Visited the hobby distributor this week. Their customers make long flights over farmland, steering by live video, and want a hand-launched electric flying wing (an FPV drone) with one propeller. They would take 5,000 a year.

What they need:
- Span 1213 mm, the size they have announced.
- Target mass ready to fly, with battery and video gear: 1030 g.
- Up to 170 g of camera and video gear. The usual fit is 55 g. It must balance with either, and the pilot must be able to check that at the field.
- A drive rated at 14.8 V and 370 W, and at least 20 minutes in the air.
- Full control movement up to 100 km/h.
- It lands on its belly in wet grass, without wheels.
- In a 50 g nose-in the battery must not reach the camera gear. A broken front end must be changeable at the field by hand.
- A fault in the motor or the video must leave the controls alive, and the motor must stop if the radio link is lost.

What it must take:
- Their flight pack: 135 x 44 x 30 mm, 330 g, with an XT60 plug, changed without tools.
- A pilot camera 19 mm wide, with an M2 thread in each side.
- A video recorder of 34 x 20 x 22 mm, with two M2 threads 25.5 mm apart in its underside.
- A flight controller with four M3 holes on a 30.5 mm square.
- A satellite receiver with compass, 25 mm square.

Our side: we are bead-foam moulders. The presses run one grade, which comes out at 150 g a litre, and they fill nothing thinner than 3 mm. Final assembly is by hand.

The designer's answer:

## What the flight and the landing ask

Three loads matter. A 330 g pack stopped at 50 g pushes with 0.33 x 50 x 9.81 = 162 N. At 100 km/h the dynamic pressure is 473 Pa, which loads the controls. For tight turns I take 4 g.

Mass is the hardest target. The bought units, from battery to spar, add up to about 610 g before standard screws and magnets. That leaves 420 g for everything we make.

## Propeller behind, camera in front

A propeller in the nose would turn across the camera's view and meet the ground first, so the motor goes in the tail. The camera, recorder and battery go forward, where a tailless aircraft needs its weight. Two fixed fins, 201 mm either side of centre, steady it in yaw.

The wing is swept about 24 degrees and has 22 dm2 of area with a reflexed section. Two elevons do both pitch and roll: together for one, against each other for the other.

The propeller is 152 mm across with 102 mm pitch. At 19,000 rpm the pitch speed is 317 x 0.102 = 32 m/s, or 116 km/h. A 203 mm propeller on a slower motor would use less power in cruise, but would hang 37 mm below the belly grips. The 152 mm one hangs 12 mm below them. Folding blades would clear the grass at either size, but a slower motor needs more torque for the same 370 W, and so weighs more.

## Hollow wings, because the foam is heavy

The two wing panels enclose about 2.1 litres. Solid, they would weigh 315 g at 150 g a litre, and the pod more again. So pod and wings are each moulded as a lower and a top shell, glued together 1.5 mm above the chord plane. Walls are 3.2 mm in the wing and 3.4 mm in the pod, just above what the presses fill. Drafted ribs stand between the pockets. I estimate 450 g for all the foam.

A 10 x 8 mm carbon tube, 460 mm long, runs through the pod into both wings. At 4 g and 1.2 kg each panel lifts 17 N, centred 215 mm outside the joint: 3.7 N m, or 64 MPa in the tube. Where the tube ends, 2.0 N m remains. A 6 x 1 mm carbon strip on edge would see 330 MPa if it carried that alone. A 30 x 8 mm key at the root stops the panel twisting on the tube.

## Elevons without a moulded hinge

A hinge web would have to be far thinner than 3 mm, so it can't be moulded here. Instead, PET film on top and cloth tape in the V-groove below are stuck to each other across a 1.6 mm gap.

Each elevon has about 92 cm2. Full dynamic pressure over that is 4.4 N, centred some 17 mm behind the hinge: 0.07 N m. A 9 mm servo arm and a 16 mm horn bring this down to about 0.04 N m at the servo. I allow 0.06 for friction and gusts; the servo gives 0.06 continuously and 0.18 at its peak. The servo's 45 degrees each way turn the elevon 24 degrees each way.

At servo stall the rod carries 0.18 / 0.009 = 20 N with the elevon in line, and 34 N with it blocked fully down, where the arm's lever shrinks to 5.3 mm. The horn then sees about 60 MPa. Plain nylon yields at about 80 MPa dry but only about 45 moist, so the horn needs glass-filled nylon or a thicker arm, and is then to be tested. A 1.2 mm steel wire over 56.5 mm buckles at about 60 N. A screw-clamped stopper at the horn sets the neutral position.

## A battery that also trims the aircraft

The pack lies on a 3 mm plywood tray under two straps. Raised marks under the wings, 168 mm off centre, let two fingertips check the balance. With 55 g of gear and the pack forward, I estimate the balance within 3 mm of them. Another 115 g in the nose, 220 mm ahead of the marks, adds 25,300 g mm, and the gap block described below another 1,500; sliding the pack back 60 mm takes off 19,800. The remaining 7,000 moves the balance about 5 mm forward.

Ahead of the pack stands a plywood bulkhead with two gussets and a 40 x 26 mm foam pad. The 162 N puts 0.16 MPa on the pad. With the pack slid back only the straps would hold it, so a moulded block of our bead foam, 60 x 40 x 26 mm and 9.4 g, goes in ahead of it. The block comes in the box, sticks to the tray by a patch of hook-and-loop tape, and is cut shorter where the pack sits further forward.

The camera and recorder sit on their own plywood mount ahead of the bulkhead. Bolts with lock nuts would need tools in the field, so two M3 screws are glued into the mount and reach down through the tray, where two knurled nuts 12 mm across are turned by finger.

## Power and wiring

The 2216 motor is rated at 25 A, and 25 x 14.8 = 370 W. With this propeller I estimate only about 15 A at full throttle. The speed controller takes 40 A and the XT60 plugs 60 A. A gearbox would add parts and mass for nothing, since the motor already turns at the propeller's speed.

The power board splits the supply into three fused branches: 50 A for the motor, 3 A at 5 V for controls and radio, and 1 A for the video gear. On the controls' 5 V, a short in the camera or recorder would take the servos down with it. So these two have a second 5 V regulator, which sits on the flight controller but is fed from the video branch. It draws about 4 W and the transmitter 4.4 W, together 0.6 A. The speed controller arms only at low throttle and is cut when the link is lost.

The compass must stay away from magnets and battery leads, so the satellite receiver lies under the left wing-root cover. The transmitter lies under the right one, with its cooling fins in a window. Servo leads run in a groove under each wing. Air enters through two scoops in the hatch and leaves through the motor mount's vents.

## How each family is made

Five thousand a year pays for foam tools. All the airframe's foam pieces are steam-moulded, and their trailing edges are 3 mm thick. The propeller and motor mount are injection-moulded in glass-filled nylon, the horns so far in plain nylon. Tray, bulkhead and camera mount are laser-cut from flat plywood. The six catch plates per aircraft are stamped from steel and plated; the rod stoppers are turned in brass.

## Assembly and service

The tray is built on the bench with its boards and straps, then glued into the lower pod shell before the top shell closes over it. Motor mount, motor and spar follow. Each wing is finished aside with servo, elevon and fin, then pushed onto the spar and glued.

In the field the hatch comes off a front tongue and two magnets, and the nose comes off four magnets. The camera mount behind it lifts out once its two finger nuts are off and its plug is pulled under the hatch. The pack tilts in behind the deck and slides forward under it. The root covers press in and lift out by a fingertip.

## Check against the brief

- Span 1213 mm: met, at 2 x 606.5 mm.
- Mass 1030 g: missed. Foam and bought units alone make 1060 g; I estimate 1.2 kg with plywood, screws and wires. Dense foam is the cause. Will the distributor take 1.2 kg? If not, our presses need foam lighter than 93 g a litre: that makes 280 g from 3.0 litres, with nothing over for the parts still to be added. Whether they can mould it, its strength and the balance are to be tested.
- Hand launch: to be tested. At 1.2 kg and a lift coefficient of 0.8 it stalls at about 10 m/s. Estimated thrust is 7.5 N, 0.64 of the weight, so the throw must be firm. With 170 g of gear it weighs about 1.3 kg and stalls at about 11 m/s, so that load is to be thrown too. The propeller follows the throwing hand and can cut it, so the flight controller is set to start the motor only 0.5 s after it feels the throw begin. A stroke of 1 m up to 10 m/s takes 0.2 s of that; in the other 0.3 s the propeller gets 3 m away. Even without lift the wing would fall 0.44 m in those 0.3 s. The height really lost, and whether a stumble can pass for a throw, are to be tested.
- Balance with 55 and 170 g: by calculation within 3 mm with 55 g and about 5 mm further forward with 170 g, to be tested. A lighter pack leaves it tail-heavy.
- 14.8 V, 370 W: met as a rating. At an estimated 15 A the propeller uses only about 220 W of it.
- 20 minutes: to be tested. Four fifths of the pack's 49 Wh allows 117 W on average.
- Full control at 100 km/h: to be tested. The 0.06 N m allowed equals the servo's continuous rating; its peak is 0.18.
- Belly landing: missed for the propeller. Whether the foam of grips and skids stands up to repeated landings is to be tested. A blade that stops upright reaches the grass before the grips do. The propeller needs blades that fold back once the motor stops. Their hub and pins are to be worked out: at 19,000 rpm a blade of 1.8 g, centred 34 mm out, pulls with about 240 N. Their thrust is to be tested. The boards aren't sealed: they need a protective lacquer, and wet grass is to be tested.
- 50 g nose-in: with the pack against its pad, the glued joints are to be tested. With the pack slid back, the gap block passes the 162 N on to the same pad, at 162 / (40 x 26) = 0.16 MPa; its crush is to be tested too. If the pilot leaves the block out, only the straps hold the pack.
- Front end changed by hand: met for the nose and camera mount, not shown for the tray's front. The nose pulls off its magnets, and the camera mount behind it comes off with two finger nuts and a plug. But the tray's front and the bulkhead stand ahead of the pod's foam and are glued in: they must survive the nose-in or be made to come off by hand. Whether nuts tightened by finger hold against the motor's shaking is to be tested.
- Controls alive after a fault: the motor and the video gear have their own fuses, but a short drags the pack's voltage down until one blows, so this is to be tested. A short in the camera or recorder loads only their own regulator, behind the video fuse, and not the controls' 5 V.
- Motor stop on lost link: provided for, to be tested. The flight controller must be set to cut the throttle when the receiver reports the loss.
- Pack, camera, recorder, controller and satellite receiver: all fit. The pack's 44 mm go between ribs 48 mm apart, the camera between cheeks 19 mm apart, and the satellite receiver's 25 mm into a pocket 28 mm wide; the holes for recorder and controller are 25.5 and 30.5 mm apart. Hatch, straps and XT60 plug open without tools.

## What holds up release

The folding blades, the gap block, the stronger horn and the lacquer aren't yet in the model that follows. All four hold up release, as do the tray's front, the trial of the launch delay and the distributor's answer on mass.

design.py (build123d, millimetres) builds the pieces and their assembly, and ends with product, the parts list, where each made piece names the folder of its shop programs. Its other words: bodies: what moves as one, the first standing still; joins: how the copies of a body hold; joints: a tree, each at 0 in the pose drawn; loops: pins that close a linkage; cables: drawn only; order: each copy with the way it comes from, and how far; show: about six seconds of the product at work; flexes: a piece that bends as the hinge; slings: cloth or cord fast to two bodies; in_place: wound, tied or threaded where it sits; yearly: how many are made in a year; spec: the ratings, loads, sizes and flows of such a product; turn: leaves its place by turning; drives: what moves each axis; tools: tool points with their payload; balances: it walks, flies, swims or balances. Part 1 of 3:

FILE: design.py
"""FPV flying wing of moulded bead foam, 1213 mm span, with a pusher propeller and two elevons."""
import math
from bisect import bisect
from functools import cache

from build123d import *


# ---- Pod: y, half width, top, belly, fullness (2 is an ellipse)
POD = [(-200, 30, 25, 28, 3.4), (-160, 36, 32, 36, 2.8), (-110, 44, 41, 46, 2.3), (-40, 50, 47, 55, 2.0),
       (60, 53, 50, 57, 2.0), (150, 57, 45, 53, 2.2), (220, 57, 39, 50, 2.5), (320, 57, 35, 45, 2.3)]
NOSE_START, NOSE_TIP, NOSE_DROOP, NOSE_FULLNESS = 185, 312, 5, 2.3
TAIL_Y, TAIL_ROUND, TAIL_TIP = -190, -174, -195
BLEND, LEAD_FILLET, TRAIL_FILLET = 1.25, 0.55, 0.085  # how far the wing root flares into the pod
RIBS = [0, 8, 15, 21, 26, 30, 33, 36, 39, 42, 45, 48, 51, 54, 57, 60, 63, 67, 72, 78, 85, 93, 102, 111, 120, 129, 138]
JOINT_Y, JOINT_LEAN = 180, 26.5  # the slanted face between pod and nose
GRIP_AT, GRIP_SIZE, GRIP_CANT = (33, 181, -41), (126, 21, 28), 33  # sizes of blisters: length, width, height
HOLLOW_AT, HOLLOW_SIZE = (56, 134, -32), (124, 24, 12)
KEEL_AT, KEEL_SIZE, KEEL_RISE = (0, -94, -41), (86, 16, 13), 11

# ---- Wing: x, leading edge, trailing edge, thickness, rise of the tip
WING = [(0, 190, -95, 28, 0), (115, 138, -95, 25, 0), (170, 113, -98, 23, 0), (245, 79, -110, 21, 0), (380, 18, -144, 17.5, 0),
        (515, -43, -179, 14, 0), (548, -58, -187, 13, 0), (570, -73, -193, 12, 0), (586, -93, -198, 10, 0.5),
        (597, -119, -202, 7.5, 2), (603, -148, -206, 5, 4), (606.5, -185, -210, 2, 6)]
WING_RIBS = [140, 170, 205, 245, 290, 335, 380, 425, 470, 505, 530, 548, 561, 572, 581, 588, 593, 597, 600, 602.3, 604, 605.3]
ROOT_X, TIP_X, SWEEP = 115, WING[-1][0], 24.4
EDGE_R = 1.5  # trailing edges are 3 thick, the least that foam fills
CAMBER, REFLEX_AT = 0.45, 0.88  # reflexed aerofoil
SKIDS = [((351, 7, 0), (101, 23, 24)), ((549.5, -93, 0), (91, 19, 17))]
PIP_AT, PIP_R, PIP_H = (168, 40), 3.5, 1.3  # balance marks
DRAFT = 2
SPLIT_Z = 1.5  # the plane between the shells; spar, keys and ducts lie in it
SPAR_Y, SPAR_D, SPAR_BORE, SPAR_FIT, SPAR_LEAD = 18, 10, 8, 0.2, 0.8
SPAR_L = 460
KEY_Y, KEY_W, KEY_H, KEY_L = 65, 30, 8, 13  # root key against twist
GROOVE_W, GROOVE_TOP, GROOVE_Y, GROOVE_START, GROOVE_V = 2.4, -1.5, -8, 63, 35  # servo lead's way; V is ahead of the hinge
DUCT_W, DUCT_H = 10, 4.5  # passes a lead's plug through the bay's wall
STRIP_AT, STRIP_SWEEP, STRIP_L, STRIP_W, STRIP_H = (122, 92), 23, 400, 1, 6  # carbon stiffener, upright between the shells
PLATE_L, PLATE_W, PLATE_T, PLATE_R = 43, 18, 0.5, 3  # plates across the wing joints and under the fins
PLATE_REAR_Y, PLATE_UNDER_Y, PLATE_OVER_Y = -40, 120, 104

WALL, POD_WALL, HOLLOW_WALL, RIB_DRAFT = 3.2, 3.4, 5, 0.7  # thickest where the fingers grip it for the throw
POD_TOP_PLAN = [(125, 230), (125, -54), (80, -54), (66, -86), (66, -210)]  # outlines are (half width, y)
POD_CELL_PLAN = [(112, 131), (88, 143), (68, 165), (60, 176), (49.5, 176), (49.5, 114), (47.5, 114), (47.5, -45), (35.5, -104), (24.5, -160),
                 (40, -160), (62.5, -85), (78, -51), (112, -51)]
BELLY_PLAN, BELLY_RIBS = [(22.5, 158), (22.5, 68), (34, 68), (35, -45), (23, -100), (15, -143)], (-100, -14, 46, 84, 136)
DECK_CELL_PLAN = [(42, 185), (42, 131)]
DOWELS, DOWEL_D, DOWEL_H = [(107, 40), (26, -168)], 5, 4  # locate the pod's shells
WING_TOP_X, WING_TOP_Y, WING_TOP_V, LEAD_LAND, CELL_RIBS = 549, -54, 12, 8, (290, 450)  # the wing's top shell is let in ahead of the hinge

# ---- Elevon and linkage. U runs out along the hinge, V ahead of it, W up
HINGE_IN, HINGE_OUT = (245, -67), (514, -152.5)
HINGE_GAP, HINGE_BEVEL, END_GAP = 1.6, 12.5, 2.2
TAPE_W, TAPE_T, TAPE_L, TAPE_R, TAPE_SINK = 19, 0.05, 270, 1, 0.35  # the film's seats in wing and elevon set the gap; it is strained 0.7% at full throw
CLOTH_T, CLOTH_DEPTH = 0.1, 5.5
LINK_U, SERVO_V, SERVO_W = 120, 54, -1.4
ARM_R, HORN_R, SERVO_THROW = 9, 16, 45
HORN_T, HORN_EYE, HORN_FROM, HORN_HEEL, HORN_TONGUE = 1.8, 3.4, 10.5, 20, 2.1
HORN_FOOT_W, HORN_FOOT_T, HORN_TO, HORN_SINK = 18, 1.2, 26, 0.1
ROD_D, ROD_BEND, ROD_STEP, ROD_TIP, ROD_PAST = 1.2, 1.8, 6, 3, 9  # the Z-bend's tip is short, to clear the servo's collar at full down throw
STOPPER_D, STOPPER_L, STOPPER_HOLE, STOPPER_HOLE_AT, STOPPER_TAP = 6, 7, 1.3, 1.95, 5.3
STOPPER_DRILL, STOPPER_POINT, STOPPER_EDGE, SET_SCREW_L = 6.1, 0.45, 0.2, 4
PIN_D, PIN_L, PIN_PLAY, PIN_GROOVE_D, PIN_GROOVE_AT, PIN_GROOVE_W = 2.4, 3.8, 0.2, 1.5, 2.1, 0.45  # groove for a DIN 6799 1.5 clip

# ---- Micro servo, 23 x 12 case with a 4.8 spline
SERVO_L, SERVO_T, SERVO_UP, SERVO_DOWN, SERVO_AXIS = 22.8, 12.2, 6.8, 15.9, 6.1
EARS_L, EARS_T, EARS_PITCH, COLLAR_D, COLLAR_H = 32.3, 2.5, 27.8, 11.6, 4
SPLINE_D, SPLINE_H, SPLINE_TEETH, ARM_T, ARM_L, ARM_TOP = 4.8, 3, 21, 1.5, 14, 15

# ---- Fin: z, leading edge, trailing edge, thickness
FIN = [(-1.5, 20, -149, 9.5), (13, 6, -154, 9.5), (40, -22, -168, 8.5), (60, -51, -183, 7.5), (75, -82, -196, 6.5),
       (85, -113, -205, 5.5), (93, -155, -213, 4), (97, -197, -215, 2)]
FIN_RIBS = [-1.5, 12, 26, 40, 52, 63, 72, 80, 86, 90.5, 93.5, 95.7, 97]
FIN_X, FIN_TOP, FIN_HEEL_Y = 201, FIN[-1][0], -99
TAB_Y, TAB_L, TAB_T, TAB_Z = -43, 36, 5, -2
RUDDER_LINE, RUDDER_GROOVE_W, RUDDER_WEB = ((-120, 12), (-166, 76)), 5, 3
SEAT_AT, SEAT_SIZE, SEAT_WEB = (-92, 42), (13, 17), 5.4  # outline of the optional rudder servo's seat

# ---- Bay, hatch and covers; outlines are (half width, y)
RIM_Z, FLOOR_Z, ROOF_Z, DECK_Y = 17, -28, 20, 124
HATCH_PLAN, HATCH_R, HATCH_GAP = [(56, DECK_Y), (56, -108), (21, -163)], 7, 0.4
HATCH_LEAD, HATCH_RELIEF = 2.5, 1.1  # lead-in round its lower edge; its front face stands back so far at the top, to swing on the tongue
LIFT_Y, LIFT_X, LIFT_H, FINGER_W = -136, 23.5, 10, 16  # a finger notch in each flank, behind the magnets
RIM_NOTCH_W, RIM_NOTCH_Y = 12, -158
PANEL_Y, PANEL_W, PANEL_L, PANEL_R, SEAM_W, SEAM_DEPTH = 157.5, 76, 50, 4, 1.2, 0.6  # outline of the third equipment opening, in the deck
BAY_RIM = [(45, DECK_Y - 1), (45, -45), (27, -108), (16, -152)]
BAY_FLOOR = [(38, DECK_Y - 3), (40, -45), (26, -102), (15, -150)]
DOME_PLAN = [(50, 114), (49, -50), (35, -100), (22, -112), (17, -152)]  # the hatch's hollow
TONGUE_W, TONGUE_T, TONGUE_L = 46, 6, 6
SCOOP_X, SCOOP_Y, SCOOP_W, SCOOP_L, RAMP_L, RAMP_Z = 27, 72, 10, 8, 22, 39.5
MOUTH = [(36, FLOOR_Z), (46, -5), (46, ROOF_Z)]  # section of the tunnel under the deck: half width, z
MOUTH_R, LIP_T, LIP_L, LIP_W, BELLY_LIP_W = 12, 4, 6, 52, 26
CRADLE_IN, CRADLE_OUT, CRADLE_TOP, CRADLE_BOTTOM, CRADLE_FROM, CRADLE_TO = 24, 33, 0, -35, 70, 205
COVER_AT, COVER_W, COVER_L, COVER_R, COVER_Z, LEDGE, POCKET_Z = (85.5, 66), 35, 62, 6, 10, 3, -4.5
WAY_Y = 58  # duct from each wing pocket to the bay
COVER_PLAY, CRUSH, CRUSH_R = 0.2, 0.25, 1.5  # a cover lies clear of its seat, and six crush ribs hold it
CRUSH_SIDE_Y, CRUSH_END_X = 18, 8
NOTCH_X, NOTCH_L = 81, 14  # a finger notch ahead of each cover, which also lets air into the pocket
SHELF_PLAN, SHELF_Z = [(31, -105), (31, -113), (24.5, -113), (18, -140), (23, -140), (23, -149)], 7  # four square ears are pressed into notches of the bay's walls
SHELF_GRIP, SHELF_HOLE_AT, SHELF_HOLE_D = 0.2, (8, -130), 14
ROOM = [(145, 1, 1), (CRADLE_TO + 3, 0.985, 0.98), (266, 0.7, 0.85), (283, 0.5, 0.72), (298, 0.35, 0.43)]  # room in the nose: y, share of its width and height
ROOM_SECTION = [(33, -36.5), (42, -26), (51.5, -6), (51.5, 12), (38, 25.5)]
LENS_HOLE, LENS_FLARE = 20, 25  # cooling air enters round the lens, which stands flush with the tip
NOSE_WALL, NOSE_RIB = 4, 11  # four ribs carry the magnets and meet the pod's lips
CATCH_W, CATCH_L, CATCH_FLANGE, CATCH_T = 11, 11, 4.5, 0.8
CATCH_SIDE_Z, CATCH_RIM_Y, CATCH_RIM_TURN = -11, -122, 11
MAGNET_D, MAGNET_H, MAGNET_IN = 6, 3, 7

# ---- Motor 2216 with the 16 x 19 M3 cross, its mount and the 6 x 4 inch propeller
MOTOR_Y, MOTOR_Z = -168, -1
BELL_D, BELL_H, BASE_D, BASE_T, STATOR_D, STACK_H, SHAFT_D = 27.9, 29, 25.6, 3.5, 22, 16, 4
BEARING_D, BEARING_H, BEARING_AT, TUBE_D = 9, 4, (0, 22), 11  # two 684 ball bearings
SEAT_D, SEAT_H, STUD_D, STUD_L = 12, 35, 5, 18
MOTOR_HOLES = [(8, 0), (-8, 0), (0, 9.5), (0, -9.5)]
BASE_NOTCH_R, MOTOR_LEAD_D = BASE_D * 0.17, 2.8  # the three leads come out of the base's lowest notch
MOUNT_W, MOUNT_R, MOUNT_WALL, MOUNT_L, FIREWALL_T, MOUNT_DRAFT = 36, 5, 1.5, MOTOR_Y - TAIL_Y, 3, 1
CHANNEL_D, CHANNEL_AT, VENT_D, VENT_AT, AIRWAY_W = 10, 16.5, 7.5, 11.8, 29  # the channel gives the motor's leads room
CROSS_PITCH, CROSS_W, CROSS_T = 34, 7.8, 2.5  # the motor's cross, screwed to the mount from behind
BOSS_D, BOSS_L, BOSS_PILOT, TAPPING_D, TAPPING_L = 6.4, 5.5, 2.5, 2.9, 9.5
HUB_D, HUB_H, PITCH = 13, 9, 102
BLADE = [(3.5, 7, 3), (10, 9.5, 2.7), (17, 13.5, 2.3), (26, 17, 1.9), (38, 16, 1.6), (50, 14, 1.4), (62, 11, 1.2), (71, 8, 1.05), (76, 4.5, 1)]  # radius, chord, thickness
BLADE_RIBS = [3.5, 9, 15, 22, 30, 38, 46, 54, 62, 68, 73, 76]
ROOT_R, PROP_ANGLE, WASHER_T = 18, 46, 1  # inside ROOT_R the blade twists no further

# ---- Trays and electrics, under hatch, nose and covers
PLY_T, LASER_FIT = 3, 0.15
BATTERY_Y, BATTERY_SIZE = 160, (44, 135, 30)  # against its pad it balances the wing within 3 of the marks; it slides back as far as the spar for a heavier camera
BATTERY_BACK, BATTERY_FRONT = BATTERY_Y - BATTERY_SIZE[1] / 2, BATTERY_Y + BATTERY_SIZE[1] / 2
STRAP_Y, STRAP_W, STRAP_T, STRAP_PITCH = 109, 15, 1.2, 16  # two side by side under the hatch; they go round the pack wherever it is set
STRAP_YS = [STRAP_Y + side * STRAP_PITCH / 2 for side in (-1, 1)]
PAD_T, PAD_SIZE, PAD_R = 5, (40, 26), 2
BULKHEAD_Y, BULKHEAD_TAB, BULKHEAD_R = BATTERY_FRONT + PAD_T, 10, 3  # stops the pack in a nose-in, and shields it from the recorder's heat
GUSSET_L, GUSSET_H, GUSSET_TAB = 17, 26, 8
TRAY_HALF, TRAY_FRONT = 23.5, BULKHEAD_Y + PLY_T + GUSSET_L
XT60_AT, XT60_W, XT60_H, XT60_L, XT60_PITCH, XT60_PIN = (31, 46), 16, 8, 16, 7.2, 4.5  # upright in an ear of the tray, beside the pack's lane
EAR_X, EAR_L = 38, 24
TRAY_PLAN = [(TRAY_HALF, TRAY_FRONT), (TRAY_HALF, XT60_AT[1] + EAR_L), (EAR_X, XT60_AT[1] + EAR_L / 2), (EAR_X, XT60_AT[1] - EAR_L / 2),
             (TRAY_HALF, XT60_AT[1] - EAR_L), (TRAY_HALF, -88), (14, -147)]
TRAY_Z = FLOOR_Z + PLY_T
TRAY_WINDOWS = [(180, 26, 26), (146, 30, 30), (105, 28, 40), (55, 32, 48), (17, 32, 18), (-14, 22, 34), (-62, 26, 46), (-122, 12, 30)]  # y, width, length
CAMERA_Y, CAMERA_Z, CAMERA_W, CAMERA_L, LENS_D, LENS_L = 288, -NOSE_DROOP, 19, 14, 14, 15  # 19 mm micro camera, M2 in each side
CHEEK_Y, CHEEK_TAB, CHEEK_EYE = 275, 8, 6
CARRIER_BACK, CARRIER_Z = BULKHEAD_Y + PLY_T, TRAY_Z + PLY_T  # the camera mount butts on the bulkhead between the gussets, and unscrews after a crash
CARRIER_PLAN = [(TRAY_HALF - PLY_T - 0.3, CARRIER_BACK), (TRAY_HALF - PLY_T - 0.3, TRAY_FRONT + 8), (15.5, CHEEK_Y + CHEEK_TAB)]
CARRIER_BOLTS = [(side * 12, CARRIER_BACK + 5) for side in (1, -1)]
RECORDER_Y, RECORDER_SIZE, RECORDER_FINS, RECORDER_PITCH = TRAY_FRONT + 3, (34, 20, 22), 4, 25.5  # two M2 in its underside
PILLAR_H, PILLAR_AF, HOLE_M3, HOLE_M2 = 8, 5.5, 3.2, 2.2
FINGER_NUT_D, FINGER_NUT_H = 12, 2.5  # under the tray, so that the camera mount comes off without tools
FC_Y, FC_W, FC_L, FC_PITCH, BOARD_T, BOARD_R = -14, 56, 36, 30.5, 1.6, 3  # the 30.5 square of flight controllers
POWER_Y, POWER_W, POWER_L, POWER_PITCH, LEAD_HOLE = -62, 48, 54, (35, 45), 3
POWER_PADS = {"battery +": (-10.5, 22), "battery -": (10.5, 22), "outlet": (4.6, -22), "5 V": (-21, 12), "video": (21, 12), "sense": (-7.7, 7)}
BOARD_Z = TRAY_Z + PILLAR_H
CORE_D, PAIR_PITCH, SENSE_PITCH = 1.1, 4.6, 3.7
# Plugs: pitch, thickness, height, pin. Servo plugs are keyed by two bevels, the others by their latch
PLUGS = {"servo": (2.54, 2.54, 14, 0.64), "JST GH": (1.25, 2.8, 7, 0.3), "Micro-Lock": (2, 3.4, 9, 0.5)}
PLUG_BEVEL, LATCH_W, LATCH_T, PLUG_PLAY, SHROUD_WALL, SHROUD_H = 0.9, 2, 1, 0.1, 0.7, 5
# The flight controller's shrouded sockets: x, y, turn, plug, poles. Only the three servo sockets, all wired alike, take the same plug
FC_PORTS = {"right servo": (23.5, 0, 90, "servo", 3), "left servo": (-23.5, 0, 90, "servo", 3), "throttle": (23.5, -12.5, 90, "servo", 3),
            "supply": (0, -14, 0, "Micro-Lock", 6), "GPS": (-23.5, 12, 90, "JST GH", 6), "camera": (0, 13, 0, "JST GH", 5),
            "video": (23.5, 12, 90, "JST GH", 4), "receiver": (-23.5, -12.5, 90, "JST GH", 3), "buzzer": (10.5, -3, 0, "JST GH", 2)}
ESC_Y, ESC_SIZE = -118, (25, 52, 10)
BULLETS, BULLET_D, BULLET_L, SLEEVE_D, SLEEVE_L = [(7 * k, -12) for k in (-1, 0, 1)], 3.5, 6, 4.6, 6  # the motor's 3.5 plugs
RECEIVER_SIZE, RECEIVER_AT, BUZZER_D, BUZZER_H, BUZZER_AT = (18, 30, 6), (-9, -123), 12, 9, (14, -114)
GPS_W, GPS_AT = 25, (-COVER_AT[0], 78)  # in the left wing's pocket, about 100 from the nearest magnet and from the battery's leads
VTX_Y, VTX_SIZE, AERIAL_AT, AERIAL_D, AERIAL_L, AERIAL_HOLE = 59, (22, 36, 7), (91, 45), 3, 60, 5
SINK_Y, SINK_L, SINK_H, SINK_FINS, SINK_PITCH, SINK_T, SINK_GAP = 65, 23, 13, 5, 4, 0.8, 2  # the transmitter's fins stand in a window of the right cover


# ======== Lines of the airframe
def table(rows, at):
    """The columns of a table at one station, on curves that never overshoot its rows."""
    k = min(max(bisect([row[0] for row in rows], at) - 1, 0), len(rows) - 2)
    step = rows[k + 1][0] - rows[k][0]
    t = min(max((at - rows[k][0]) / step, 0), 1)

    def slope(i, col):
        sides = (min(max(j, 0), len(rows) - 2) for j in (i - 1, i))
        p, q = ((rows[j + 1][col] - rows[j][col]) / (rows[j + 1][0] - rows[j][0]) for j in sides)
        return 2 * p * q / (p + q) if p * q > 0 else 0

    return [(1 - t) ** 2 * ((1 + 2 * t) * rows[k][col] + t * step * slope(k, col))
            + t * t * ((3 - 2 * t) * rows[k + 1][col] + (t - 1) * step * slope(k + 1, col)) for col in range(1, len(rows[0]))]


def aerofoil(y, lead, trail, thick, edge=EDGE_R):
    """Square of the half thickness at y: thickest at a third of the chord, with round edges."""
    s = (lead - y) / (lead - trail)
    return max(1.69 * thick ** 2 * s * (1 - s) ** 2 + edge ** 2 * math.tanh(2 * (y - trail) / edge) * math.tanh(2 * (lead - y) / edge), 0)


@cache
def wing_row(x):
    return table(WING, abs(x))


def skin(x, y, end=NOSE_TIP):
    """Square of the half height over (x, y), negative outside the outline, and the share by which the top is fuller than the underside."""
    lead, trail, thick, rise = wing_row(x)
    out = max(y - lead, trail - y)
    wing = aerofoil(y, lead, trail, thick, EDGE_R + rise / 15) if out < 0 else -out * (2 * EDGE_R + out * (LEAD_FILLET if y >= lead else TRAIL_FILLET))
    camber = CAMBER * (REFLEX_AT - min(max((lead - y) / (lead - trail), 0), 1))
    if abs(x) >= ROOT_X:
        return wing, camber
    half, top, belly, full = table(POD, y)
    across, size = abs(x) / half, ((top + belly) / 2) ** 2
    ends = max((y - NOSE_START) / (NOSE_TIP - NOSE_START), 0) ** NOSE_FULLNESS + max((TAIL_ROUND - y) / (TAIL_ROUND - TAIL_TIP), 0) ** 3 + max((y - end) / 15, 0) ** 3
    pod = size * ((1 - across ** full if across < 1 else -full * math.log(across)) - ends)
    mix = max(1 - abs(pod - wing) / (BLEND * size), 0)
    share = 1 - mix ** 2 / 2 if pod > wing else mix ** 2 / 2
    return max(pod, wing) + BLEND * size * mix ** 3 / 6, share * (top - belly) / (top + belly) + (1 - share) * camber


def height(x, y, side, end=NOSE_TIP):
    """Z of the top (side 1) or the underside (side -1)."""
    square, camber = skin(x, y, end)
    return math.sqrt(max(square, 0)) * (side + camber) + wing_row(x)[3]


def last(inside, start, stop):
    """Where a way from start to stop leaves the skin."""
    for _ in range(30):
        middle = (start + stop) / 2
        start, stop = (middle, stop) if inside(middle) else (start, middle)
    return start


def on_skin(start, way):
    """The point at which a ray from inside the pod meets the skin."""
    def inside(r):
        x, y, z = Vector(start) + Vector(way) * r
        z += NOSE_DROOP * max((y - NOSE_START) / (NOSE_TIP - NOSE_START), 0) ** 2
        return height(x, y, -1) < z < height(x, y, 1)
    return Vector(start) + Vector(way) * last(inside, 0, 90)


def rib(point, lead, trail, count):
    """A closed section; point(y, side) gives its two faces, closer together toward the edges."""
    ys = [trail + (lead - trail) * (1 + math.cos(math.pi * k / count)) / 2 for k in range(1, count)]
    nose, tail = ((point(y, 1) + point(y, -1)) / 2 for y in (lead, trail))
    points = [nose, *(point(y, -1) for y in ys), tail, *(point(y, 1) for y in ys[::-1])]
    return Wire([Edge.make_spline(points, periodic=True, parameters=list(range(len(points) + 1)))])


@cache
def centre_skin():
    """Pod and wing stubs in one loft; it runs on past the nose joint and the wing joints, where it is cut."""
    end, ribs = JOINT_Y + 22, []
    for x in [*(-x for x in RIBS[:0:-1]), *RIBS]:
        lead, trail = (last(lambda y: skin(x, y, end)[0] > 0, 0, far) for far in (end + 20, TAIL_TIP - 5))
        ribs.append(rib(lambda y, side: Vector(x, y, height(x, y, side, end)), lead, trail, 36))
    return Solid.make_loft(ribs)


@cache
def wing_skin():
    return Solid.make_loft([rib(lambda y, side: Vector(x, y, height(x, y, side)), *wing_row(x)[:2], 24) for x in [ROOT_X, *WING_RIBS, TIP_X]])


def nose_loft(count=16, wall=0):
    """Rings that start just behind the slanted joint and stand upright at the tip; with a wall, the inside."""
    rings = []
    for k in range(count):
        share = math.sin(math.radians(5.6 * k - 2.8))
        lean = math.radians(JOINT_LEAN * (1 - share))
        centre = (0, JOINT_Y + (NOSE_TIP - JOINT_Y) * share, -NOSE_DROOP * share ** 2)
        ways = [Vector(math.sin(a), -math.cos(a) * math.sin(lean), -math.cos(a) * math.cos(lean)) for a in (math.radians(7.5 * i) for i in range(48))]
        points = [on_skin(centre, way) - way * (wall * (1.1 + 0.6 * share ** 3)) for way in ways]
        rings.append(Wire([Edge.make_spline(points, periodic=True, parameters=list(range(49)))]))
    return Solid.make_loft(rings)


@cache
def lining(x, y, side, wall):
    """Z of a shell's inner face: a ball of the wall's radius rolled under the skin."""
    spots = [(0, 0), *((r * math.cos(math.pi * k / 4), r * math.sin(math.pi * k / 4)) for r in (0.45, 0.8, 0.97) for k in range(8))]
    return side * min(side * height(x + wall * i, y + wall * j, side, JOINT_Y + 22) - wall * math.sqrt(1 - i * i - j * j) for i, j in spots)


def core_loft(stations, count, wall):
    """All that lies a wall's thickness inside the skin."""
    ribs = []
    for x in stations:
        lead, trail, *_ = wing_row(x)
        ends = (last(lambda y: lining(abs(x), y, 1, wall) - lining(abs(x), y, -1, wall) > 0.5, (2 * lead + trail) / 3, far) for far in (JOINT_Y + 42, TAIL_TIP - 5))
        ribs.append(rib(lambda y, side: Vector(x, y, lining(abs(x), y, side, wall)), *ends, count))
    return Solid.make_loft(ribs)


@cache
def centre_core():
    return core_loft([*(-x for x in RIBS[-3:0:-1]), *RIBS[:-2]], 30, POD_WALL)


@cache
def wing_core():
    return core_loft([ROOT_X, *WING_RIBS[:12]], 16, WALL)


def blister(length, width, high, peak=0.5):
    """An oval or teardrop from the origin aft, fullest at that share of its length."""
    power = 0.5 * (1 - peak) / peak
    shares = [(1 - math.cos(math.pi * k / 14)) / 2 for k in range(15)]
    with BuildPart() as drop:
        with BuildSketch(Plane.YZ):
            with BuildLine():
                side = Spline([(-length * s, width / 2 * (s / peak) ** 0.5 * ((1 - s) / (1 - peak)) ** power) for s in shares])
                Line(side @ 1, side @ 0)
            make_face()
        revolve(axis=Axis.Y)
    return drop.part.transform_geometry(Matrix([[1, 0, 0, 0], [0, 1, 0, 0], [0, 0, 2 * high / width, 0], [0, 0, 0, 1]]))


def plan(half, radius=0, grow=0):
    """A symmetric outline from the corners of its right half."""
    corners = [*half, *((-x, y) for x, y in reversed(half))]
    with BuildSketch() as outline:
        Polygon(*(corners if half[0][1] < half[-1][1] else corners[::-1]), align=None)
        if grow:
            offset(amount=grow, kind=Kind.INTERSECTION)
        if radius:
            fillet(outline.vertices(), radius)
    return outline.sketch.face()


def polygon(*corners):
    """A face in the XY plane that looks up."""
    face = Face(Wire.make_polygon(corners))
    return face if face.normal_at().Z > 0 else -face


def lane(start, stop, width):
    """A strip with round ends between two points."""
    with BuildSketch() as strip:
        SlotCenterPoint(((start[0] + stop[0]) / 2, (start[1] + stop[1]) / 2), stop[:2], width)
    return strip.sketch.face()


def between(*faces):
    return Solid.make_loft([face.outer_wire() for face in faces], ruled=True)


def sunk(place, face, deep, draft=DRAFT):
    """A drafted cutter that stands on the XY plane of a place and widens upward."""
    return place * Solid.extrude_taper(face, (0, 0, deep), -draft)


def cells(core, outline, side, deep, start=SPLIT_Z):
    """The pockets of a top shell (side 1) or of the one below it (side -1), between the drafted ribs of an outline."""
    prisms = [Solid.extrude_taper(face, (0, 0, deep), RIB_DRAFT) for face in outline.faces()]
    placed = [Pos(0, 0, start - side * 0.5) * (prism if side > 0 else prism.mirror(Plane.XY)) for prism in prisms]
    return [cell for prism in placed for cell in core.intersect(prism).solids()]


def rounded(width, length, radius):
    with BuildSketch() as outline:
        RectangleRounded(width, length, radius)
    return outline.sketch.face()


def across(y):
    """The section plane at y, seen from behind."""
    return Plane.XZ.offset(-y)


def along_span(x, y, z):
    return Plane((x, y, z), (0, 1, 0), (1, 0, 0))


def flip(v):
    return Vector(-v.X, v.Y, v.Z)


def both(place):
    """A place on the right side and its twin on the left, for pieces that are symmetric about their own XZ plane."""
    p = Plane(place)
    return [place, Location(Plane(flip(p.origin), flip(p.x_dir), flip(p.z_dir)))]


def pair(*shapes):
    return [*shapes, *(shape.mirror(Plane.YZ) for shape in shapes)]


# ======== Places
JOINT = Plane((0, JOINT_Y, 0), (1, 0, 0), (0, math.cos(math.radians(JOINT_LEAN)), -math.sin(math.radians(JOINT_LEAN))))
HINGE_ENDS = [Vector(x, y, height(x, y, 1) - TAPE_SINK) for x, y in (HINGE_IN, HINGE_OUT)]
HINGE_WAY = (HINGE_ENDS[1] - HINGE_ENDS[0]).normalized()
HINGE = Location(Plane(HINGE_ENDS[0], HINGE_WAY, HINGE_WAY.cross(Vector(0, 0, 1).cross(HINGE_WAY))))
SKIN_SLOPE = 6.8  # of the top skin at the hinge
TAPE = HINGE * Pos((HINGE_ENDS[1] - HINGE_ENDS[0]).length / 2, 0, 0) * Rot(SKIN_SLOPE, 0, 0)
SERVO = HINGE * Location(along_span(LINK_U - ARM_TOP + ARM_T / 2, SERVO_V, SERVO_W))
HORN = HINGE * Pos(LINK_U, 0, 0) * Rot(SKIN_SLOPE, 0, 0) * Rot(0, 0, -90)
ARM_EYE, HORN_TIP = (SERVO_V, SERVO_W + ARM_R), (-HORN_R * math.sin(math.radians(SKIN_SLOPE)), HORN_R * math.cos(math.radians(SKIN_SLOPE)))
ROD_L = math.dist(ARM_EYE, HORN_TIP)
ROD = HINGE * Location(Plane((LINK_U, *ARM_EYE), (0, HORN_TIP[0] - ARM_EYE[0], HORN_TIP[1] - ARM_EYE[1]), (1, 0, 0)))
STOPPER = ROD * Pos(ROD_L, 0, ROD_STEP / 2 - STOPPER_HOLE_AT)
MOUNT = Pos(0, MOTOR_Y, MOTOR_Z) * Rot(90, 0, 0)
CROSS = MOUNT * Rot(0, 0, 45)
MOTOR = CROSS * Pos(0, 0, CROSS_T)
PROPELLER = MOUNT * Pos(0, 0, CROSS_T + SEAT_H + HUB_H / 2) * Rot(0, 0, PROP_ANGLE)
BOSSES = [Rot(0, 0, 45 + 90 * k) * Pos(CROSS_PITCH / 2, 0) for k in range(4)]


def joint_y(z):
    return JOINT_Y + z * math.tan(math.radians(JOINT_LEAN))


def hinge_point(u, v, w=0):
    return (HINGE * Pos(u, v, w)).position


GROOVE_END = hinge_point(LINK_U - ARM_TOP - SERVO_DOWN, GROOVE_V)
GROOVE_KINK = GROOVE_END + HINGE_WAY * ((GROOVE_Y - GROOVE_END.Y) / HINGE_WAY.Y)
STRIP = Pos(*STRIP_AT, SPLIT_Z) * Rot(0, 0, -STRIP_SWEEP) * Pos(STRIP_L / 2, 0)


def plate_place(x, y, side, turn=0):
    """A flat seat let into the top or the underside, level with the skin at the plate's corners."""
    spots = [(Pos(x, y) * Rot(0, 0, turn) * Pos(i * PLATE_L / 2, j * PLATE_W / 2)).position for i in (-1, 1) for j in (-1, 1)]
    a, b, c, d = (Vector(p.X, p.Y, height(p.X, p.Y, side)) for p in spots)
    return Location(Plane((a + b + c + d) / 4, c + d - a - b, (c + d - a - b).cross(b + d - a - c) * side)) * Pos(0, 0, -PLATE_T)


ROOT_PLATES = [plate_place(ROOT_X, PLATE_REAR_Y, -1), plate_place(ROOT_X, PLATE_UNDER_Y, -1, -SWEEP),
               plate_place(ROOT_X, PLATE_REAR_Y, 1), plate_place(ROOT_X, PLATE_OVER_Y, 1, -SWEEP)]
FIN_PLATE = plate_place(FIN_X, PLATE_REAR_Y, -1)


def nose_catch(start, way, inset):
    return Location(Plane(on_skin(start, way) - way * inset, way, JOINT.z_dir))


SIDE_CATCH = nose_catch(JOINT.origin + JOINT.y_dir * (CATCH_SIDE_Z / JOINT.y_dir.Z), JOINT.x_dir, 0)
NOSE_CATCHES = [nose_catch(JOINT.origin, -JOINT.y_dir, 1.2), nose_catch(JOINT.origin, JOINT.y_dir, 0), *both(SIDE_CATCH)]
RIM_CATCHES = both(Pos(on_skin((0, CATCH_RIM_Y, RIM_Z), (1, 0, 0))) * Rot(0, 0, -CATCH_RIM_TURN))
ON_CATCH = Pos(-MAGNET_IN, 0, 0)
FC_HOLES = [(i * FC_PITCH / 2, j * FC_PITCH / 2) for i in (-1, 1) for j in (-1, 1)]
POWER_HOLES = [(i * POWER_PITCH[0] / 2, j * POWER_PITCH[1] / 2) for i in (-1, 1) for j in (-1, 1)]
PILLARS = [(x, y + FC_Y) for x, y in FC_HOLES] + [(x, y + POWER_Y) for x, y in POWER_HOLES]
CHEEK_X = CAMERA_W / 2 + PLY_T / 2
RECORDER_HOLES = [(side * RECORDER_PITCH / 2, 0) for side in (1, -1)]
INLET = Pos(*XT60_AT, FLOOR_Z + XT60_L) * Rot(0, -90, 0)
OUTLET = Pos(POWER_PADS["outlet"]) * Pos(0, POWER_Y, BOARD_Z + BOARD_T + XT60_L / 2) * Rot(0, 0, -90) * Rot(0, 90, 0)


def socket_place(name):
    """The floor of a socket, on the flight controller."""
    x, y, turn, *_ = FC_PORTS[name]
    return Pos(x, y, BOARD_T + SHROUD_WALL) * Rot(0, 0, turn)


CONTROLLER = Pos(0, FC_Y, BOARD_Z)
PLUG_PLACES = {name: CONTROLLER * socket_place(name) for name in FC_PORTS}


# ======== Cutters that the pieces and their moulds share
def plate_seat(place):
    return sunk(place, rounded(PLATE_L + 0.6, PLATE_W + 0.6, PLATE_R), 4, 12)


def plate_land(place):
    """Keeps the wall whole under a plate's seat."""
    return sunk(place * Pos(0, 0, -WALL), rounded(PLATE_L + WALL, PLATE_W + WALL, PLATE_R), 2 * WALL, 30)


def catch_seat(place):
    """Room for a catch plate on a face, and for its flange, open to the skin."""
    t, far = CATCH_T, 5
    with BuildPart() as seat:
        with BuildSketch(Plane.XZ):
            Polygon((-CATCH_L - 0.3, 1), (-CATCH_L - 0.3, -t), (-2 * t, -t), (-t, -2 * t), (-t, -CATCH_FLANGE - 0.3), (far, -CATCH_FLANGE - 0.3), (far, 1), align=None)
        extrude(amount=CATCH_W / 2 + 0.3, both=True)
    return place * seat.part


def hatch_seat(grow=0):
    return sunk(Pos(0, 0, RIM_Z), plan(HATCH_PLAN, HATCH_R, grow), 45)


def hatch_outline():
    """What fills the hatch's seat, with a lead-in below and room for the front face to swing."""
    high, lean = 45, math.tan(math.radians(DRAFT))
    relieved = [(HATCH_PLAN[0][0], DECK_Y - HATCH_RELIEF), *HATCH_PLAN[1:]]
    return between(*(Pos(0, 0, RIM_Z + z) * plan(corners, HATCH_R, grow - HATCH_GAP) for z, corners, grow in (
        (0, HATCH_PLAN, -HATCH_LEAD), (HATCH_LEAD, HATCH_PLAN, HATCH_LEAD * lean), (high, relieved, high * lean))))


@cache
def bay_cutters():
    """The bay with the shelf's seat, the notch in its rear rim and the way for the straps."""
    room = between(Pos(0, 0, FLOOR_Z) * plan(BAY_FLOOR), Pos(0, 0, RIM_Z + 0.5) * plan(BAY_RIM))
    shelf = sunk(Pos(0, 0, SHELF_Z), plan(SHELF_PLAN, 0, -SHELF_GRIP), RIM_Z - SHELF_Z + 1, 1)
    notch = sunk(Pos(0, RIM_NOTCH_Y + RIM_NOTCH_W / 2, SHELF_Z + 1), rounded(RIM_NOTCH_W, RIM_NOTCH_W, 1), RIM_Z - SHELF_Z)
    straps = sunk(Pos(0, STRAP_Y, FLOOR_Z - 2), rounded(2 * CRADLE_IN - 0.8, 2 * STRAP_PITCH + 1, 1), 3)
    return [room, shelf, notch, straps]


def deck_seam():
    with BuildPart() as seam:
        with BuildSketch(Plane.XY.offset(ROOF_Z)):
            with Locations((0, PANEL_Y)):
                RectangleRounded(PANEL_W + SEAM_W, PANEL_L + SEAM_W, PANEL_R + SEAM_W / 2)
                RectangleRounded(PANEL_W - SEAM_W, PANEL_L - SEAM_W, PANEL_R - SEAM_W / 2, mode=Mode.SUBTRACT)
        extrude(amount=35)
        add(Pos(0, 0, -SEAM_DEPTH) * centre_skin(), mode=Mode.SUBTRACT)
    return seam.part


def mouth(y, grow=0):
    """The tunnel's section at y; it widens toward the nose, for its core."""
    return across(y) * plan(MOUTH, 0, grow + (y - DECK_Y) * math.tan(math.radians(0.6)))


def tunnel(grow=0):
    ends = []
    for y in (DECK_Y - 6, CRADLE_TO + 10):
        face = mouth(y, grow)
        ends.append(face.fillet_2d(MOUTH_R, face.vertices().sort_by(Axis.Z)[-2:]))
    return between(*ends)


def cover_seat(grow=0):
    return sunk(Pos(*COVER_AT, COVER_Z), rounded(COVER_W + 2 * grow, COVER_L + 2 * grow, COVER_R + grow), 20, 1)


def cover_notch(grow=0):
    """Its plan; a fingertip goes down here and hooks under the cover."""
    front = COVER_AT[1] + COVER_L / 2
    return lane((NOTCH_X, front - FINGER_W / 2), (NOTCH_X, front + NOTCH_L - FINGER_W / 2), FINGER_W + 2 * grow)


def wing_pocket():
    return sunk(Pos(*COVER_AT, POCKET_Z), rounded(COVER_W - 2 * LEDGE - 1, COVER_L - 2 * LEDGE - 1, 3), COVER_Z - POCKET_Z + 1)


def root_key(length=KEY_L, grow=0):
    return sunk(along_span(ROOT_X - length, KEY_Y, SPLIT_Z).location, rounded(KEY_W + 2 * grow, KEY_H + 2 * grow, 3), length + 1)


def spar_hole():
    """From the bay's wall into the right wing, with a lead-in on each side of the joint."""
    r = (SPAR_D + SPAR_FIT) / 2
    with BuildPart() as hole:
        with BuildSketch(Plane.XY.offset(SPLIT_Z)):
            with Locations((0, SPAR_Y)):
                Polygon((CRADLE_OUT, 0), (SPAR_L / 2 + 1, 0), (SPAR_L / 2 + 1, r), (ROOT_X + 2, r), (ROOT_X + 0.3, r + SPAR_LEAD), (ROOT_X - 0.3, r + SPAR_LEAD),
                        (ROOT_X - 2, r), (CRADLE_OUT, r), align=None)
        revolve(axis=Axis((0, SPAR_Y, SPLIT_Z), (1, 0, 0)))
    return hole.part


def stub_channels():
    """In the right stub: the spar hole, the key's socket, and the ducts for the servo's lead and from the wing pocket."""
    ducts = [Solid.extrude(along_span(CRADLE_OUT + 2, y, SPLIT_Z) * rounded(DUCT_W, DUCT_H, 2), (stop - CRADLE_OUT - 2, 0, 0))
             for y, stop in ((GROOVE_Y, ROOT_X + 1), (WAY_Y, COVER_AT[0]))]
    return [spar_hole(), root_key(KEY_L + 4, 0.25), *ducts]


def groove(start, stop, top):
    """A slit in the underside, 1 degree open on each side."""
    return between(Pos(0, 0, top - 20) * lane(start, stop, GROOVE_W + 0.6), Pos(0, 0, top) * lane(start, stop, GROOVE_W - 0.1))


def stub_groove():
    return groove((GROOVE_START, GROOVE_Y), (ROOT_X + 3, GROOVE_Y), SPLIT_Z - 1)


def groove_runs():
    kink = (GROOVE_KINK.X, GROOVE_Y)
    return [((ROOT_X - 3, GROOVE_Y), kink), (kink, (GROOVE_END.X, GROOVE_END.Y))]


def wing_grooves():
    return [groove(*run, GROOVE_TOP) for run in groove_runs()]


def strip_slot():
    return STRIP * Solid.extrude(Pos(0, 0, -STRIP_H / 2 - 0.05) * rounded(STRIP_L + 2, STRIP_W + 0.2, 0.3), (0, 0, STRIP_H + 0.3))


def dowels(grow=0):
    return pair(*(Solid.make_cone(DOWEL_D / 2 + grow, DOWEL_D / 2 - 0.5 + grow, DOWEL_H + 1 + 3 * grow, Plane((*spot, SPLIT_Z - 1))) for spot in DOWELS))


def hollows(grow=0):
    """The finger hollows above the grips."""
    length, width, deep = HOLLOW_SIZE
    return pair(Pos(HOLLOW_AT) * Pos(0, grow, 0) * Rot(0, -130, 0) * blister(length + 2 * grow, width + 2 * grow, deep + grow))


def pod_cells(side):
    """Beside the bay and in the stubs, clear of spar, duct, catch, wing pocket, finger notch and hollow, hatch seat and nose joint."""
    with BuildSketch() as outline:
        add(polygon(*POD_CELL_PLAN))
        for y, width in ((SPAR_Y, SPAR_D), (GROOVE_Y, DUCT_W), (CATCH_RIM_Y, CATCH_W if side > 0 else 0)):
            with Locations((0, y)):
                Rectangle(2 * ROOT_X, width + 2 * WALL, mode=Mode.SUBTRACT)
        with Locations((COVER_AT[0] + WALL, COVER_AT[1])):
            RectangleRounded(COVER_W + 4 * WALL, COVER_L + 2 * WALL, COVER_R, mode=Mode.SUBTRACT)
        add(cover_notch(WALL + 0.5), mode=Mode.SUBTRACT)
    with BuildPart() as pockets:
        add(cells(centre_core(), outline.sketch, side, 36))
        add([Pos(0, 0, -WALL) * hatch_seat(WALL) if side > 0 else hollows(HOLLOW_WALL)[0], *map(plate_land, ROOT_PLATES)], mode=Mode.SUBTRACT)
        split(bisect_by=JOINT.offset(-WALL - CATCH_T), keep=Keep.BOTTOM)
    return pair(*pockets.solids())


def belly_cells():
    """Under the tray, which lies on the ribs between them."""
    with BuildSketch() as outline:
        add(plan(BELLY_PLAN))
        with Locations(*((0, y) for y in BELLY_RIBS)):
            Rectangle(ROOT_X, WALL, mode=Mode.SUBTRACT)
    with BuildPart() as pockets:
        add(cells(centre_core(), outline.sketch, -1, 30, FLOOR_Z))
        split(bisect_by=JOINT.offset(-WALL - CATCH_T), keep=Keep.BOTTOM)
    return list(pockets.solids())


def deck_cell():
    """In the tunnel's roof, between the ledge for the hatch's tongue and the nose joint."""
    return cells(centre_core(), plan(DECK_CELL_PLAN, 3), 1, 40, ROOF_Z - MOUTH_R)


def wing_top_outline(land=0):
    """The top shell's plan, or with a land that of the pockets under it."""
    def behind(x=None, y=None):
        point = hinge_point(0, WING_TOP_V + land)
        point += HINGE_WAY * ((x - point.X) / HINGE_WAY.X if y is None else (y - point.Y) / HINGE_WAY.Y)
        return point.X, point.Y
    inner, outer, rear = ROOT_X + land, WING_TOP_X - land, WING_TOP_Y + land
    corner = behind(x=HINGE_OUT[0])
    return polygon(*((x, wing_row(x)[0] + (-LEAD_LAND if land else 10)) for x in (outer, inner)), (inner, rear), behind(y=rear), corner, (outer, corner[1]))


def wing_cells(side):
    """Between the webs for spar, stiffener, lead groove, servo and fin."""
    with BuildSketch() as outline:
        add(wing_top_outline(WALL))
        add([lane((ROOT_X, SPAR_Y), (SPAR_L / 2 - WALL, SPAR_Y), SPAR_D + 2 * WALL), lane((FIN_X, TAB_Y - TAB_L), (FIN_X, GROOVE_Y), TAB_T + 2 * WALL + 1),
             STRIP * lane((-STRIP_L / 2 - WALL, 0), (STRIP_L / 2, 0), STRIP_W + 6), *(lane(*run, GROOVE_W + 6) for run in groove_runs())], mode=Mode.SUBTRACT)
        u, fore = LINK_U - ARM_TOP - SERVO_DOWN - 12, SERVO_V + ARM_L + WALL
        add(polygon(*(tuple(hinge_point(*corner))[:2] for corner in ((u, GROOVE_V - 6), (LINK_U + 9, GROOVE_V - 6), (LINK_U + 9, fore), (u, fore)))), mode=Mode.SUBTRACT)
        with Locations(*((x, 0) for x in CELL_RIBS)):
            Rectangle(WALL, 400, mode=Mode.SUBTRACT)
    with BuildPart() as pockets:
        add(cells(wing_core(), outline.faces().filter_by(lambda face: face.area > 100), side, 15))
        add([plate_land(place) for place in (*ROOT_PLATES, FIN_PLATE)], mode=Mode.SUBTRACT)
    return list(pockets.solids())


def mount_outline(z, inset=0):
    """The mount's section, a square with a channel on its belly side."""
    grow = z * math.tan(math.radians(MOUNT_DRAFT)) - inset
    with BuildSketch() as outline:
        RectangleRounded(MOUNT_W + 2 * grow, MOUNT_W + 2 * grow, MOUNT_R + grow)
        with Locations(Pos(0, -CHANNEL_AT) * Rot(0, 0, 90)):
            Circle(CHANNEL_D / 2 + grow)
        fillet(outline.vertices().sort_by_distance((0, -CHANNEL_AT))[:2], MOUNT_WALL - grow)
    return Pos(0, 0, z) * outline.sketch.face()


def tail_cutters():
    """The mount's seat, room for its bosses, and the way for air and leads from the bay."""
    seat = between(mount_outline(-FIREWALL_T, -0.1), mount_outline(MOUNT_L + 1, -0.1))
    air = sunk(Pos(0, -3, -FIREWALL_T - 18), rounded(AIRWAY_W - 2, AIRWAY_W + 4, 4), 19, 1)
    bosses = [spot * Solid.make_cylinder(BOSS_D / 2 + 0.4, BOSS_L + 1, Plane.XY.offset(-FIREWALL_T - BOSS_L - 0.5)) for spot in BOSSES]
    return [MOUNT * cutter for cutter in (seat, air, *bosses)]


def elevon_zone(front, inset):
    """All that lies behind the hinge's bevel, between the elevon's ends; front is 1 for the wing's side of the gap."""
    v, bevel = front * HINGE_GAP / 2, math.tan(math.radians(HINGE_BEVEL))
    with BuildPart() as zone:
        with BuildSketch(Plane(HINGE * Rot(SKIN_SLOPE, 0, 0) * Location(along_span(-40, 0, 0)))):
            Polygon((v - front * 3 * bevel, 3), (-70, 20), (-70, -20), (v + front * 20 * bevel, -20), align=None)
        extrude(amount=380)
        lean = front * 20 * math.tan(math.radians(DRAFT))
        with BuildSketch(across(0)):
            left, right = HINGE_IN[0] + inset, HINGE_OUT[0] - inset
            Polygon((left - lean, -16), (right + lean, -16), (right - lean, 24), (left + lean, 24), align=None)
        extrude(amount=260, mode=Mode.INTERSECT)
    return zone.part


def tape_seat():
    return sunk(TAPE * Pos(0, 0, -TAPE_T / 2), rounded(TAPE_L + 0.6, TAPE_W + 0.6, TAPE_R + 0.3), 3, 12)


def servo_pocket():
    """The servo's seat in the top skin, with slots for its ears, room for arm and rod, and a trough for its lead."""
    u0, mid, fit = LINK_U - ARM_TOP + ARM_T / 2, SERVO_V + SERVO_AXIS - SERVO_L / 2, 0.1
    steps = [(u0 - SERVO_DOWN - 9, GROOVE_V - 2, SERVO_V + SERVO_AXIS + 6), (u0 - SERVO_DOWN + 6, mid - SERVO_L / 2 - fit, mid + SERVO_L / 2 + fit),
             (u0 - fit, mid - EARS_L / 2 - fit, mid + EARS_L / 2 + fit), (u0 + EARS_T + fit, mid - SERVO_L / 2 - fit, mid + SERVO_L / 2 + fit),
             (u0 + SERVO_UP + 2, SERVO_V - ARM_L, SERVO_V + ARM_L - 1), (LINK_U + ROD_STEP / 2 + 2, None, None)]
    spans = [(a[0], b[0], a[1], a[2]) for a, b in zip(steps, steps[1:])]
    corners = [(u, aft) for ua, ub, aft, _ in spans for u in (ua, ub)] + [(u, fore) for ua, ub, _, fore in spans[::-1] for u in (ub, ua)]
    with BuildSketch() as outline:
        Polygon(*corners, align=None)
    return sunk(HINGE * Pos(0, 0, SERVO_W - SERVO_T / 2), outline.sketch.face(), 20, 1)


def fin_slots():
    tab = sunk(Pos(FIN_X, TAB_Y, TAB_Z), rounded(TAB_T + 0.1, TAB_L + 2, 1), 20, 1)
    heel = sunk(Pos(FIN_X, FIN_HEEL_Y - 5, -5), rounded(8, 10.4, 1), 12)
    return [tab, heel]


def grips():
    return pair(Pos(GRIP_AT) * Rot(0, -GRIP_CANT, 0) * blister(*GRIP_SIZE, 0.46))


# ======== Foam pieces, steam-moulded from beads
@cache
def pod_blank():
    with BuildPart() as fuselage:
        add(centre_skin())
        add(hollows(), mode=Mode.SUBTRACT)
        add(grips())
        add(Pos(KEEL_AT) * Rot(-KEEL_RISE, 0, 0) * blister(*KEEL_SIZE, 0.45))  # tail skid
        with BuildSketch(Plane.YZ):  # between nose joint, tail face and wing joints
            Polygon((TAIL_Y, -90), (joint_y(-90), -90), (joint_y(90), 90), (TAIL_Y, 90), align=None)
        extrude(amount=ROOT_X, both=True, mode=Mode.INTERSECT)
        add([catch_seat(place) for place in NOSE_CATCHES], mode=Mode.SUBTRACT)
        add(nose_lips())
        add(hatch_seat(), mode=Mode.SUBTRACT)
        add(bay_cutters()[0], mode=Mode.SUBTRACT)
        add(tunnel(), mode=Mode.SUBTRACT)
        add(cradle())
        add([*bay_cutters()[1:], *tail_cutters(), *(catch_seat(place) for place in RIM_CATCHES)], mode=Mode.SUBTRACT)
        add(pair(cover_seat(), wing_pocket(), *stub_channels(), stub_groove(), *(plate_seat(place) for place in ROOT_PLATES)), mode=Mode.SUBTRACT)
    return fuselage.part


def above_split(outline):
    return Solid.extrude(Pos(0, 0, SPLIT_Z) * outline, (0, 0, 70))


def make_fuselage():
    with BuildPart() as shell:
        add(pod_blank())
        add(above_split(plan(POD_TOP_PLAN)), mode=Mode.SUBTRACT)
        add([*pod_cells(-1), *belly_cells()], mode=Mode.SUBTRACT)
        add(dowels())
    return shell.part


def make_fuselage_top():
    with BuildPart() as shell:
        add(pod_blank())
        add(above_split(plan(POD_TOP_PLAN)), mode=Mode.INTERSECT)
        add([*pod_cells(1), *deck_cell(), *dowels(0.15)], mode=Mode.SUBTRACT)
        add([deck_seam(), *pair(sunk(Pos(), cover_notch(), 25))], mode=Mode.SUBTRACT)
    return shell.part

def nose_lips():
    """Four lips round the mouth locate the nose: one under the deck, one under the cradle and one low on each side."""
    (x0, z0), (x1, z1) = MOUTH[:2]
    top = [(-LIP_W / 2, ROOF_Z - 1), (LIP_W / 2, ROOF_Z - 1), (LIP_W / 2, ROOF_Z + LIP_T + 0.7), (-LIP_W / 2, ROOF_Z + LIP_T + 0.7)]
    belly = [(i * BELLY_LIP_W / 2, CRADLE_BOTTOM + dz) for i, dz in ((-1, -1.2), (1, -1.2), (1, LIP_T), (-1, LIP_T))]
    side = [(x0 + 0.5, z0 + 4), (x0 + LIP_T + 2.7, z0 + 4), (x1 + LIP_T + 0.2, z1 - 3), (x1 - 2.5, z1 - 3)]
    lips = []
    for corners in (top, belly, side):
        root = [Vector(x, joint_y(z) - 2, z) for x, z in corners]
        middle = sum(root, Vector()) / 4
        end = [p + (middle - p).normalized() * 0.4 + Vector(0, LIP_L + 2, 0) for p in root]
        lips.append(Solid.make_loft([Wire.make_polygon(root), Wire.make_polygon(end)], ruled=True))
    return [*lips[:2], *pair(lips[2])]


def cradle():
    """Two ribs beside the battery, which run on into the nose as a U."""
    def rib_section(y, slim):
        return Wire.make_polygon([(CRADLE_IN + slim, y, FLOOR_Z - 3), (CRADLE_OUT - slim, y, FLOOR_Z - 3),
                                  (CRADLE_OUT - slim - 0.7, y + 0.7 * (y < DECK_Y), CRADLE_TOP - slim), (CRADLE_IN + slim + 0.7, y + 0.7 * (y < DECK_Y), CRADLE_TOP - slim)])
    slim = (CRADLE_TO - DECK_Y) * math.tan(math.radians(0.7))
    wall = Solid.make_loft([rib_section(CRADLE_FROM, 0), rib_section(DECK_Y, 0), rib_section(CRADLE_TO, slim)], ruled=True)
    floor = between(*(across(y) * plan([(CRADLE_OUT - 4 - d, CRADLE_BOTTOM + d), (CRADLE_OUT - d, FLOOR_Z - 3), (CRADLE_OUT - 1 - d, FLOOR_Z - d)]) for y, d in ((DECK_Y, 0), (CRADLE_TO, slim))))
    return [*pair(wall), floor]


def nose_cutters():
    """The room inside the nose and the pockets for its magnets, all open toward the pod."""
    room = between(*(across(y) * plan([(x * wide, CAMERA_Z + (z - CAMERA_Z) * high) for x, z in ROOM_SECTION], 6) for y, wide, high in ROOM))
    rims = [place * ON_CATCH * Pos(0, 0, MAGNET_H) * Face(Wire.make_circle(MAGNET_D / 2 + 0.05)) for place in NOSE_CATCHES]
    seats = [between(rim, place * ON_CATCH * Pos(0, 0, -0.5) * Face(Wire.make_circle(MAGNET_D / 2 + 0.3))) for rim, place in zip(rims, NOSE_CATCHES)]
    with BuildPart() as hollow:
        add(nose_loft(11, NOSE_WALL))
        with Locations((0, JOINT_Y, CATCH_SIDE_Z)):
            Box(NOSE_RIB, NOSE_TIP, NOSE_TIP, mode=Mode.SUBTRACT)
            Box(NOSE_TIP, NOSE_TIP, NOSE_RIB, mode=Mode.SUBTRACT)
    return [room, *hollow.solids(), *seats]


def lens_hole():
    return Solid.make_cone(LENS_HOLE / 2, LENS_FLARE / 2, NOSE_TIP - ROOM[-1][0] + 2, Plane((0, ROOM[-1][0] - 1, CAMERA_Z), z_dir=(0, 1, 0)))


def make_nose():
    with BuildPart() as nose:
        add(nose_loft())
        add(grips())  # their tips
        split(bisect_by=JOINT, keep=Keep.TOP)
        add([*nose_cutters(), lens_hole()], mode=Mode.SUBTRACT)
    return nose.part


def hatch_dome():
    """The hatch's hollow; the wall stays thicker under the scoops."""
    with BuildPart() as dome:
        add(cells(centre_core(), plan(DOME_PLAN, 5), 1, 35, RIM_Z))
        with Locations(*((side * SCOOP_X, SCOOP_Y + RAMP_L / 2, RAMP_Z - 1.5 - WALL) for side in (1, -1))):
            Box(SCOOP_W + 2 * WALL, SCOOP_L + RAMP_L + 3 * WALL, 20, align=(Align.CENTER, Align.CENTER, Align.MIN), mode=Mode.SUBTRACT)
    return dome.part


def scoop():
    """A cooling inlet: a ramp that widens aft and drops through the hatch."""
    hole = sunk(Pos(SCOOP_X, SCOOP_Y, RIM_Z + 2), rounded(SCOOP_W - 1.5, SCOOP_L - 1.5, 1), 35)
    ramp = between(*(across(y) * plan([(wide / 2, z), (wide / 2 + 0.5, 55)]).moved(Pos(SCOOP_X, 0)) for y, wide, z in
                     ((SCOOP_Y, SCOOP_W - 1.5, RAMP_Z - 1.5), (SCOOP_Y + SCOOP_L / 2 + RAMP_L, 3, RAMP_Z + 6.5))))
    return [hole, ramp]


def make_hatch():
    with BuildPart() as hatch:
        add(centre_skin())
        add(hatch_outline(), mode=Mode.INTERSECT)
        add(hatch_dome(), mode=Mode.SUBTRACT)
        with BuildSketch(Plane.XY.offset(ROOF_Z - 0.2)):  # the tongue goes under the deck
            with Locations((0, DECK_Y + TONGUE_L)):
                RectangleRounded(TONGUE_W, TONGUE_L + 11, 3, align=(Align.CENTER, Align.MAX))
        extrude(amount=-TONGUE_T, taper=DRAFT)
        add(pair(*scoop()), mode=Mode.SUBTRACT)
        with BuildSketch(Plane.XY.offset(RIM_Z + LIFT_H)):  # fingertips lift it by the notches' roofs
            with Locations(*((side * (LIFT_X + FINGER_W), LIFT_Y) for side in (1, -1))):
                RectangleRounded(2 * FINGER_W, FINGER_W, 4)
        extrude(amount=-LIFT_H - 1, taper=-DRAFT, mode=Mode.SUBTRACT)
        with Locations(*(place * ON_CATCH for place in RIM_CATCHES)):
            Cylinder(MAGNET_D / 2 + 0.05, 2 * MAGNET_H, mode=Mode.SUBTRACT)
    return hatch.part


def cover_blank():
    inset = CRUSH_R - CRUSH
    ribs = [spot for i in (-1, 1) for spot in ((CRUSH_END_X, i * (COVER_L / 2 - inset)), *((j * (COVER_W / 2 - inset), i * CRUSH_SIDE_Y) for j in (-1, 1)))]
    with BuildPart() as cover:
        with BuildSketch(Plane.XY.offset(COVER_Z)):
            with Locations(COVER_AT):
                RectangleRounded(COVER_W - 2 * COVER_PLAY, COVER_L - 2 * COVER_PLAY, COVER_R - COVER_PLAY)
                with Locations(*ribs):
                    Circle(CRUSH_R)
        extrude(amount=20, taper=-1)
        add(centre_skin(), mode=Mode.INTERSECT)
    return cover.part


def make_right_cover():
    with BuildPart() as cover:
        add(cover_blank())
        with BuildSketch(Plane.XY.offset(COVER_Z)):
            with Locations(AERIAL_AT):
                Circle(AERIAL_HOLE / 2)
            with Locations((COVER_AT[0], SINK_Y)):  # air from the bay and the notch leaves between the transmitter's fins
                RectangleRounded((SINK_FINS - 1) * SINK_PITCH + SINK_T + 2 * SINK_GAP, SINK_L + 2 * SINK_GAP, 3)
        extrude(amount=20, taper=1, mode=Mode.SUBTRACT)
    return cover.part


def left_hand(piece):
    with BuildPart() as left:
        mirror(piece, Plane.YZ)
    return left.part


def make_left_cover():
    return left_hand(cover_blank())


@cache
def wing_blank():
    with BuildPart() as wing:
        add(wing_skin())
        for at, size in SKIDS:
            add(Pos(at) * blister(*size, 0.36).split(Plane.XY, Keep.BOTTOM))
        with Locations((*PIP_AT, height(*PIP_AT, -1) + PIP_R - PIP_H)):
            Sphere(PIP_R, rotation=(90, 0, 90))
        add(root_key())
        add([spar_hole(), strip_slot(), elevon_zone(1, 0), tape_seat(), servo_pocket(), *wing_grooves(), *fin_slots()], mode=Mode.SUBTRACT)
        add([plate_seat(place) for place in (*ROOT_PLATES, FIN_PLATE)], mode=Mode.SUBTRACT)
    return wing.part


@cache
def make_right_wing():
    with BuildPart() as shell:
        add(wing_blank())
        add(above_split(wing_top_outline()), mode=Mode.SUBTRACT)
        add(wing_cells(-1), mode=Mode.SUBTRACT)
    return shell.part


@cache
def make_right_wing_top():
    with BuildPart() as shell:
        add(wing_blank())
        add(above_split(wing_top_outline()), mode=Mode.INTERSECT)
        add(wing_cells(1), mode=Mode.SUBTRACT)
    return shell.part


def make_left_wing():
    return left_hand(make_right_wing())


def make_left_wing_top():
    return left_hand(make_right_wing_top())
